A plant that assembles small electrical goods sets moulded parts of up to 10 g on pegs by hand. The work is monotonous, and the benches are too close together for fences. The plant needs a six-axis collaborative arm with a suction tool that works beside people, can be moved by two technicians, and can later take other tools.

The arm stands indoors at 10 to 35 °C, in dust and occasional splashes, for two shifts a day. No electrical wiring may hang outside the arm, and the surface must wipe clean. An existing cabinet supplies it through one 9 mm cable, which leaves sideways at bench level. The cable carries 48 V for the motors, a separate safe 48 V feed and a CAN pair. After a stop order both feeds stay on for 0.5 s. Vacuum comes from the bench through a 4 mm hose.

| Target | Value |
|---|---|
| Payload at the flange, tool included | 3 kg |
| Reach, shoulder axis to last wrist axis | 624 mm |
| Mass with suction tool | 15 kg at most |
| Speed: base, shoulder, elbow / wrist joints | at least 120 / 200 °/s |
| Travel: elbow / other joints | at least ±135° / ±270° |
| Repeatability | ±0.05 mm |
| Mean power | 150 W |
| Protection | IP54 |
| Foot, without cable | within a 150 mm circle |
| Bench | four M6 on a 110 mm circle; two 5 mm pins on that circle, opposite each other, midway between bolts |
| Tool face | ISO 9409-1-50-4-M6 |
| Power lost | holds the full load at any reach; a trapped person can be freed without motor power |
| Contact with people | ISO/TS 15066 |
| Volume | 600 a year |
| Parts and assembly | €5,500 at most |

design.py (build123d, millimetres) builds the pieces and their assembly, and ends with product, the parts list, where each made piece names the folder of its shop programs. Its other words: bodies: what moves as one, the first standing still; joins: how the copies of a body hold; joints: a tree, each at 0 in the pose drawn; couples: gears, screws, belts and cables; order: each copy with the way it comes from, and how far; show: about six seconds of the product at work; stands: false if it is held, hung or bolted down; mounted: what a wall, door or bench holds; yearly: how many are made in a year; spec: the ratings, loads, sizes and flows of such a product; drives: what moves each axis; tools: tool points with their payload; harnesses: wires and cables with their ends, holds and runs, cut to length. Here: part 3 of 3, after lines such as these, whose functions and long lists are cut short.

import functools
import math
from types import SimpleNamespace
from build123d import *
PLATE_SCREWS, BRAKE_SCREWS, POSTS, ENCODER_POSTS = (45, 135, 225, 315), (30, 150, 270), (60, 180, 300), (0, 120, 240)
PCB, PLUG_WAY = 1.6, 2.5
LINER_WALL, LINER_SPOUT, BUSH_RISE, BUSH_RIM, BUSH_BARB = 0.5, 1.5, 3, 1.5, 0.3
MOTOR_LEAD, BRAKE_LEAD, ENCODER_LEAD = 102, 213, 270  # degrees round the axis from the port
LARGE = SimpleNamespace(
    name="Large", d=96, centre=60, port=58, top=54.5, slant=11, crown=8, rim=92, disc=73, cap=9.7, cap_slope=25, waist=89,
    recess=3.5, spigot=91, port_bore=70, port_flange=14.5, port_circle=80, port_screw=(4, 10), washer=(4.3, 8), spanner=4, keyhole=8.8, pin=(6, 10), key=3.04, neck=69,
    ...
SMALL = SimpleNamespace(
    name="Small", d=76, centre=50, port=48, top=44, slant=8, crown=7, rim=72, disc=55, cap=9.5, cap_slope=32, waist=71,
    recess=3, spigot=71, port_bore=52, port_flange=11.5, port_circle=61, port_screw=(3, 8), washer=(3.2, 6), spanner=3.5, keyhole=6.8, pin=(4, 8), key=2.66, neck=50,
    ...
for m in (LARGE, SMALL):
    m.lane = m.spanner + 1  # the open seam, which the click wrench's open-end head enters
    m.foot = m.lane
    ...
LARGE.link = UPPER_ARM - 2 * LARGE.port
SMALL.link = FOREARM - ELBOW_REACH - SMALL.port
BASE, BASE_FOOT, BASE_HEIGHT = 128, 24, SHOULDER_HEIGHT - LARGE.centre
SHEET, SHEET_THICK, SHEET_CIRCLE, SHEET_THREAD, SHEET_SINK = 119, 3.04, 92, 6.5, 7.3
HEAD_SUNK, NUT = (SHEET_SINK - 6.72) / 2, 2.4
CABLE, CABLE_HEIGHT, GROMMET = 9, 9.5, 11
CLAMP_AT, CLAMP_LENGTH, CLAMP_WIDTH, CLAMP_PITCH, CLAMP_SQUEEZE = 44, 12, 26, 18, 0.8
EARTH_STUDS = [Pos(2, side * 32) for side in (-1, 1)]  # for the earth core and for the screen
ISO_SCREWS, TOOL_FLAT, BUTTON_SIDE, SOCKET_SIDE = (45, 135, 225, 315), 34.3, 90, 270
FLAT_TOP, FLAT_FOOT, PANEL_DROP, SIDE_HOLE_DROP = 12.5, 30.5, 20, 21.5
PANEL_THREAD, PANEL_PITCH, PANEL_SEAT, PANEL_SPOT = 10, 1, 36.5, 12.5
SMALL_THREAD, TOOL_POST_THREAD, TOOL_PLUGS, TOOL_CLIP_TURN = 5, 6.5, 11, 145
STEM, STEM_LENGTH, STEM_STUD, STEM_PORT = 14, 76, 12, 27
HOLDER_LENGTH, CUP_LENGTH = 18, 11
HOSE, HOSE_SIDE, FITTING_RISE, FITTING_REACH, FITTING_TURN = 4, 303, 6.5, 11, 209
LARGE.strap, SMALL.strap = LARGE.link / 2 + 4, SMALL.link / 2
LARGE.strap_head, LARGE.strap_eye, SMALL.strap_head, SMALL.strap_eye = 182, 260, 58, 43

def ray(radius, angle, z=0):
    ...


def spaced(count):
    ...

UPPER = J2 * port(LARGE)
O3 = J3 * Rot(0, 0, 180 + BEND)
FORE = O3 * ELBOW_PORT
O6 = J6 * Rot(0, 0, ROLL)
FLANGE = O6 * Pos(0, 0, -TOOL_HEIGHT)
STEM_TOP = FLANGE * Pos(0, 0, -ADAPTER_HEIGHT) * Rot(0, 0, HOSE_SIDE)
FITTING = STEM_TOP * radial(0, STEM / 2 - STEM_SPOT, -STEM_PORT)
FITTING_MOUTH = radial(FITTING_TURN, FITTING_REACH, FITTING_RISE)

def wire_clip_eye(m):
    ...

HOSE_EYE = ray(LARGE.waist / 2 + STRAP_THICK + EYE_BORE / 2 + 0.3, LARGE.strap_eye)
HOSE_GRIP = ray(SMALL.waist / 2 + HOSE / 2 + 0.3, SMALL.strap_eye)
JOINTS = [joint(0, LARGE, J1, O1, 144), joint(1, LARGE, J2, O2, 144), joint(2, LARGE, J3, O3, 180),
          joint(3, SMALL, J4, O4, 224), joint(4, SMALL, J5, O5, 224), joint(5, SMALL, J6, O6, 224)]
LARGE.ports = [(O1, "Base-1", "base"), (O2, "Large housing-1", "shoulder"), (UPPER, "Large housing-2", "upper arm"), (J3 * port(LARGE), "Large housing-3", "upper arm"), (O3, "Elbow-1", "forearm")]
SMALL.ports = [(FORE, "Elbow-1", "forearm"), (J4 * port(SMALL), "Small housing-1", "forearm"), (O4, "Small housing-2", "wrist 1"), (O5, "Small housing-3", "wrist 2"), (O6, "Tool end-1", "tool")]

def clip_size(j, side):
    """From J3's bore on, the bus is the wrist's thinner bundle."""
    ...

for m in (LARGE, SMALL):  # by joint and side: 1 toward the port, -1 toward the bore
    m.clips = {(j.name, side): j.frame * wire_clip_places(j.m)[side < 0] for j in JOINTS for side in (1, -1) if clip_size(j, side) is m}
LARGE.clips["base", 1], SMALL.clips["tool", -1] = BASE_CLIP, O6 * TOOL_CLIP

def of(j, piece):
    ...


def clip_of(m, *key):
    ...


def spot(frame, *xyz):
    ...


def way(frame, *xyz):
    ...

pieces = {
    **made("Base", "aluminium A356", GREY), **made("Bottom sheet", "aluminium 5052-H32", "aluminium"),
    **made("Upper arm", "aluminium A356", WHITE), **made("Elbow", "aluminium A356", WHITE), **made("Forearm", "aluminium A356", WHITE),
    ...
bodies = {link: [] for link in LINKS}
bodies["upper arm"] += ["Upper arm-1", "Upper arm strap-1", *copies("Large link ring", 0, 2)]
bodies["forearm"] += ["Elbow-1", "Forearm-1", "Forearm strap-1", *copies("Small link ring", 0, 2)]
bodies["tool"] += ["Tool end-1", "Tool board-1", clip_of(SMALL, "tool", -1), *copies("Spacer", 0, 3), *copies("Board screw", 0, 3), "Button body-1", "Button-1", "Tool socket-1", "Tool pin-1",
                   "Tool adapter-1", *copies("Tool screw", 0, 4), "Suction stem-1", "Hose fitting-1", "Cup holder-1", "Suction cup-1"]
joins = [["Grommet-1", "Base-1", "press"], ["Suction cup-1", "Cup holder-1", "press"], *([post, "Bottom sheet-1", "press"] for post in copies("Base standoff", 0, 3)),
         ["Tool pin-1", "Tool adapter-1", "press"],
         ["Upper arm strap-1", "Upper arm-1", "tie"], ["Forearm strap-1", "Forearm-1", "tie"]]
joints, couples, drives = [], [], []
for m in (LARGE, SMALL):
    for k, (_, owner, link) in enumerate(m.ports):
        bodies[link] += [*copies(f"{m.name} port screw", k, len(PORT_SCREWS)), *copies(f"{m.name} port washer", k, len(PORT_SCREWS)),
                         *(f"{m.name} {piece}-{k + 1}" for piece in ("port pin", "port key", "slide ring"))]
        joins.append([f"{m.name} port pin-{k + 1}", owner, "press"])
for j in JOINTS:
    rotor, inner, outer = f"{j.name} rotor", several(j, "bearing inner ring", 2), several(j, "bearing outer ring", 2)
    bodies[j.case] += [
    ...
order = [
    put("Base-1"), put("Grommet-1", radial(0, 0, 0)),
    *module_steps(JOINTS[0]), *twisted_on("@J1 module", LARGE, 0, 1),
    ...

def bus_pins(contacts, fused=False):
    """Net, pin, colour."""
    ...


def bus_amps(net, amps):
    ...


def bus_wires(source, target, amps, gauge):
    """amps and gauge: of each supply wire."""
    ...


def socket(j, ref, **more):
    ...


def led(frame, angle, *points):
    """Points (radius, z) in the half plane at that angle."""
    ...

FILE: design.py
def clip_hold(m, *key):
    clip, (reach, rise) = m.clips[key], wire_clip_eye(m)
    return {"by": clip_of(m, *key), "at": spot(clip, reach, 0, rise), "along": way(clip, 0, 1, 0)}


def bus_side(j, side):
    """A bus plug, the clip beside it, and the way on from there: through the port (side 1) or down the bore (-1)."""
    m, size = j.m, clip_size(j, side)
    clip, (reach, rise) = size.clips[j.name, side], wire_clip_eye(size)
    loop = [spot(j.frame, m.bus_plug[0] - 1 - 2 * side, (m.bus_plug[1] + 3) * side, m.drive_board + 17), spot(clip, reach, -7, rise + 4)]
    if side > 0:
        end, length, onward = socket(j, "J1"), m.port_loop, [spot(j.frame, *ray(m.board / 2 + 3, 45, m.encoder_board)), spot(j.frame, m.plate / 2 + 3.5, 5, m.plate_top + 4)]
    else:
        end, length, onward = socket(j, "J2", fitted_in_place=True), m.bore_loop, led(j.frame, -POSTS[0], (m.tube_bore / 2 + 2, m.drive_board + PCB + BUSH_RISE + 3), (0, m.drive_board - 2), (0, m.deck), (0, m.hub_foot + 4))
    return SimpleNamespace(end={**end, "keyed": "from its clip, each plug reaches only its own socket"}, loop=[length, *loop], onward=onward,
                           hold=clip_hold(size, j.name, side), pins=bus_pins(m.contacts, side < 0))


def bus_link(name, after, source, target, length, between, amps, gauge, cover="twisted sleeve"):
    runs = [(["from", *source.loop, "first"], "twisted"), (["first", length, *source.onward, *between, *target.onward[::-1], "last"], cover), (["to", *target.loop, "last"], "twisted")]
    return {"name": name, "after": after, "ends": {"from": source.end, "to": target.end}, "holds": {"first": source.hold, "last": target.hold},
            "wires": bus_wires(source.pins, target.pins, amps, gauge), "runs": [{"via": via, "cover": over} for via, over in runs]}


def plugged_after(side, step):
    return SimpleNamespace(**{**vars(side), "end": {**side.end, "after": step}, "hold": {**side.hold, "after": step}})


def lead_end(owner, frame, at, out, count):
    """Wires that leave a bought unit side by side on a small circle."""
    face = frame * Plane(at, z_dir=out).location
    pins = {str(k + 1): spot(face, *ray(0.3 + 0.17 * count, a)) for k, a in enumerate(spaced(count))}
    return {"on": owner, "by": "lead", "at": spot(face, 0, 0, 0), "out": way(face, 0, 0, 1), "pins": pins}


def leads(name, after, source, target, length, points, cores):
    return {"name": name, "after": after, "ends": {"from": source, "to": target}, "runs": [["from", length, *points, "to"]],
            "wires": [[net, f"from.{k}", f"to.{k}", size, amps] for k, (net, size, amps) in enumerate(cores, 1)]}


def signal_cores(nets):
    return [(net, f"AWG28 PTFE {colour}", 0.5 if "24" in net else 0.1) for net, colour in zip(nets, ("white", "brown", "green", "yellow", "grey", "pink", "blue", "red"))]


def module_leads(j):
    m, after = j.m, f"Cap standoff-{j.k + 1}"
    edge, plug = m.board / 2 + 1, m.plug_circle / 2
    phases = [(net, f"AWG24 PTFE {colour}", m.phase_amps / m.phase_contacts) for net, colour in zip("UVW", ("red", "white", "black")) for _ in range(m.phase_contacts)]
    motor = phases + [(net, "AWG26 PTFE blue", 0.01) for net in ("NTC", "GND")]

    def over_the_edge(angle, height, *below):
        return led(j.frame, angle, *below, (edge, m.drive_board + 3), ((edge + plug) / 2, m.drive_board + height))

    return [
        leads(f"{j.name} motor", after, lead_end(of(j, "stator"), j.frame, ray(m.lead_radius - 1, MOTOR_LEAD, m.stack_top + m.end_turn), (0, 0, 1), len(motor)),
              socket(j, "J3", fitted_in_place=True), m.motor_lead, over_the_edge(MOTOR_LEAD, 16, (m.lead_radius + 4, m.brake_top - 4)), motor),
        leads(f"{j.name} brake", after, lead_end(of(j, "brake"), j.frame, ray(m.brake / 2, BRAKE_LEAD, m.plate_top + 3), ray(1, BRAKE_LEAD), 2),
              socket(j, "J4"), m.brake_lead, over_the_edge(BRAKE_LEAD, 13, (edge, m.brake_top)), [(net, "AWG26 PTFE orange", 0.1) for net in ("+48V_SAFE", "BRAKE")]),
        leads(f"{j.name} encoders", of(j, "encoder board"), {"board": of(j, "encoder board"), "ref": "J1"}, socket(j, "J5", after=after), m.encoder_lead,
              over_the_edge(ENCODER_LEAD, 13), signal_cores(ENCODER_NETS))]


def tool_leads(name, owner, side, ref, nets, across=0):
    """across: how far its plug stands to one side."""
    source = lead_end(owner, O6, ray(PANEL_SEAT - 11, side, 2 - PANEL_DROP) + (0.35 * across, 0), ray(-1, side), len(nets))
    return leads(name, "Tool socket-1", source, {"board": "Tool board-1", "ref": ref}, 25, [spot(O6, *(ray(TOOL_PLUGS + 4, side, 10 - PANEL_DROP) + (across, 0)))], signal_cores(nets))


ENCODER_NETS = ["+5V", "GND", "SCK", "MISO", "MOSI", "CS_MOTOR", "CS_OUTPUT"]
TOOL_NETS = ["RS485_A", "RS485_B", "IN1", "IN2", "+24V_TOOL", "OUT1", "OUT2", "GND"]
TOOL_SOCKETS = [("J3", TOOL_NETS[:3], -5), ("J4", TOOL_NETS[3:], 5.5)]  # two small plugs, which pass the socket's threaded hole in turn
TOOL_BUS_PLUG = ray(17, 50)
LARGE.motor_lead, LARGE.brake_lead, LARGE.encoder_lead, LARGE.port_loop, LARGE.bore_loop = 70, 60, 32, 34, 34
SMALL.motor_lead, SMALL.brake_lead, SMALL.encoder_lead, SMALL.port_loop, SMALL.bore_loop = 65, 55, 32, 30, 32
PORT, BORE = ({j.name: bus_side(j, side) for j in JOINTS} for side in (1, -1))
TOOL_SIDE = SimpleNamespace(end={"board": "Tool board-1", "ref": "J1"}, hold=clip_hold(SMALL, "tool", -1), pins=bus_pins(1),
                            loop=[24, *led(O6, 30, (22, -11)), spot(O6, *(TOOL_BUS_PLUG + (0, 0, -9)))], onward=led(O6, -25, (9, -15)))
BASE_INLET, BASE_BUS_PLUG, JACKET_END = Vector(13, 0), Vector(-4, -9), CLAMP_AT - 14
BASE_SIDE = SimpleNamespace(end={"board": "Base board-1", "ref": "J2"}, hold=clip_hold(LARGE, "base", 1), pins=bus_pins(2), loop=[58, [-34, -15, 33], [-42, -20, 22]],
                            onward=[[-42, 14, 16], [-26, 28, 24], [-4, 14, 36], [0, 0, 55]])  # with slack to lower the bottom sheet
EARTHS = [("earth", "PE", "green-yellow", 1), ("screen", "SCREEN", "grey", 0.5)]
CORES = [(net, f"to.{pin}", colour, 1 if pin < 3 else 0.34) for net, pin, colour in bus_pins(1)] + [(net, f"{end}.1", colour, size) for end, net, colour, size in EARTHS]
WRIST_LOOP = [[-11, -452, 256], [10, -476, 295], [26, -503, 344], [25, -528, 372], [19, -550, 368], [13, -570, 340], [-11, -560, 318], [-58, -520, 318], [-90, -444, 363], [-99, -365, 410], [-63, -300, 410]]
BEHIND_ELBOW = [[-30, -190, 422], [-37, -161, 432], [-46, -130, 434], [-55, -100, 425], [-51, -76, 406], [-33, -59, 392], [-6, -48, 380], [27, -49, 369], [67, -51, 347], [95, -39, 329]]
BENCH_LOOP = [[132, 27, 170], [184, 68, 132], [252, 98, 94], [326, 88, 64], [404, 35, 58], [464, 58, 78], [521, 160, 88], [615, 265, 96], [765, 265, 112], [860, 135, 108], [865, -30, 90], [800, -165, 66], [680, -205, 46], [590, -145, 26]]
harnesses = [
    {"name": "Base cable", "after": "Grommet-1",
     "ends": {"cabinet": {"by": "open", "at": [327, -20, 29], "out": [-1, 0, 0.1]}, "from": {"by": "strip", "at": [JACKET_END, 0, CABLE_HEIGHT], "along": [-1, 0, 0]},
              "to": {"board": "Base board-1", "ref": "J1", "fitted_in_place": True},
              **{end: {"on": f"Earth washer-{k}", "by": "ring M3", "at": spot(stud, 0, 0, SHEET_THICK + NUT), "out": [0, -math.copysign(1, stud.position.Y), 0], "row": [0, 0, 1]}
                 for k, ((end, *_), stud) in enumerate(zip(EARTHS, EARTH_STUDS), 1)}},
     "holds": {"clip": {"by": "Cable clip-2", "at": [CLAMP_AT, 0, CABLE_HEIGHT], "along": [-1, 0, 0]}},
     "runs": [["cabinet", 288, [257, -20, 35], [171, -20, 39], [114, -12, 26], [BASE / 2, 0, CABLE_HEIGHT], "clip", CLAMP_AT - JACKET_END, "from"], ["from", 31, "to"],
              *(["from", 45, spot(stud, 6, -0.7 * stud.position.Y, 20), end] for (end, *_), stud in zip(EARTHS, EARTH_STUDS))],
     "cables": [{"kind": "3x1+1x0.34+1x2x0.34 screened cable with a twisted pair for CAN and a drain wire", "d": CABLE, "from": "cabinet", "to": "from",
                 "cores": [[net, str(k), str(k), f"{colour} {size} mm2", bus_amps(net, 5) if "to" in end else 0] for k, (net, end, colour, size) in enumerate(CORES, 1)]}],
     "wires": [[net, f"from.{k}", end, f"{size} mm2 {'twisted pair ' * ('CAN' in net)}{colour}", bus_amps(net, 5) if "to" in end else 0] for k, (net, end, colour, size) in enumerate(CORES, 1)]},
    bus_link("Bus base-J1", "@J1 module", BASE_SIDE, BORE["J1"], 248, [], 2.5, 24),
    bus_link("Bus J1-J2", "@J2 module", PORT["J1"], BORE["J2"], 226, [], 2.25, 24),
    bus_link("Bus J2-J3", "@J3 module", PORT["J2"], PORT["J3"], 317, led(UPPER, 0, (0, 20), (0, LARGE.link - 20)), 1.75, 24),
    bus_link("Bus J3-J4", "@J4 module", BORE["J3"], PORT["J4"], 455, led(O3, 0, (15, -35)) + led(FORE, 0, (0, -20), (0, SMALL.link - 20)), 2.2, 24),
    bus_link("Bus J4-J5", "@J5 module", BORE["J4"], PORT["J5"], 191, [], 1.6, 26),
    bus_link("Bus J5-J6", "@J6 module", BORE["J5"], PORT["J6"], 191, [], 1, 26),
    bus_link("Bus J6-tool", "Tool socket-1", plugged_after(BORE["J6"], "@tool end"), TOOL_SIDE, 153, [], 0.4, 26),

    {"name": "Vacuum hose", "after": "Suction cup-1",  # one loop serves the wrist; base, shoulder and elbow draw on a second one that lies on the bench
     "ends": {"tool": {"on": "Hose fitting-1", "by": "fitting", "at": spot(FITTING * FITTING_MOUTH, 0, 0, 0), "out": way(FITTING * FITTING_MOUTH, 0, 0, 1)}, "pump": {"by": "open", "at": [590, -40, 8], "out": [-0.2, -1, 0]}},
     "holds": {"Forearm": {"by": "Forearm strap-1", "at": spot(FORE, *(HOSE_GRIP + (0, 0, SMALL.strap))), "along": way(FORE, 0, 0, -1), "after": "Forearm strap-1"}},
     "runs": [["tool", 640, *WRIST_LOOP, "Forearm"],
              ["Forearm", 2200, *BEHIND_ELBOW, *(spot(UPPER, *(HOSE_EYE + (0, 0, LARGE.strap + z))) for z in (12, 0, -12)), *BENCH_LOOP, "pump"]],
     "cables": [{"kind": "black PU hose 4x2.5", "colour": "black", "d": HOSE, "from": "tool", "to": "pump"}]},
    *(harness for j in JOINTS for harness in module_leads(j)),
    tool_leads("Button", "Button body-1", BUTTON_SIDE, "J2", ["BUTTON", "GND"]),
    *(tool_leads(f"Tool socket to {ref}", "Tool socket-1", SOCKET_SIDE, ref, nets, across) for ref, nets, across in TOOL_SOCKETS)]

product = {
    "name": "Six-axis collaborative arm, 3 kg",
    "yearly": 600,
    "pieces": pieces, "bodies": bodies, "joins": joins, "joints": joints, "couples": couples, "drives": drives, "order": order, "harnesses": harnesses,
    "tools": [{"on": "Tool end-1", "at": spot(FLANGE, 0, 0, 0), "payload_kg": 3}],
    "stands": False, "mounted": ["Base-1"],  # by the bench's four M6 bolts and two pins
    "show": [
        {"move": {"J1": 45, "J2": -12, "J3": 2, "J4": -10, "J6": -180}, "seconds": 1.2},
        {"move": {"J2": 8, "J3": 8, "J4": 16}, "seconds": 0.8},
        {"move": {"J2": -20, "J3": -5, "J4": -25, "J5": 60}, "seconds": 1},
        {"move": {"J1": -25, "J5": 0, "J6": 90}, "seconds": 1.8},
        {"move": {"J1": 0, "J2": 0, "J3": 0, "J4": 0, "J6": 0}, "seconds": 1.2}],
    "spec": {"grams": 13200, "volts": 48, "watts": 150, "ip": 54,  # 13 kg of arm and the suction tool
             "mates": [["Tool end-1", "PCD 50"], ["Base-1", "PCD 110"]],
             "loads": [{"on": "Tool end-1", "newtons": 30, "way": [0, 0, -1], "at": spot(FLANGE, 0, 0, 0)}],
             "flows": [{"of": "air", "bar": 0.8, "bore": 1.9,  # below the room's pressure
                        "in": spot(STEM_TOP, 0, 0, 2 - STEM_LENGTH - HOLDER_LENGTH - CUP_LENGTH), "out": spot(FITTING * FITTING_MOUTH, 0, 0, -3)}]},
}
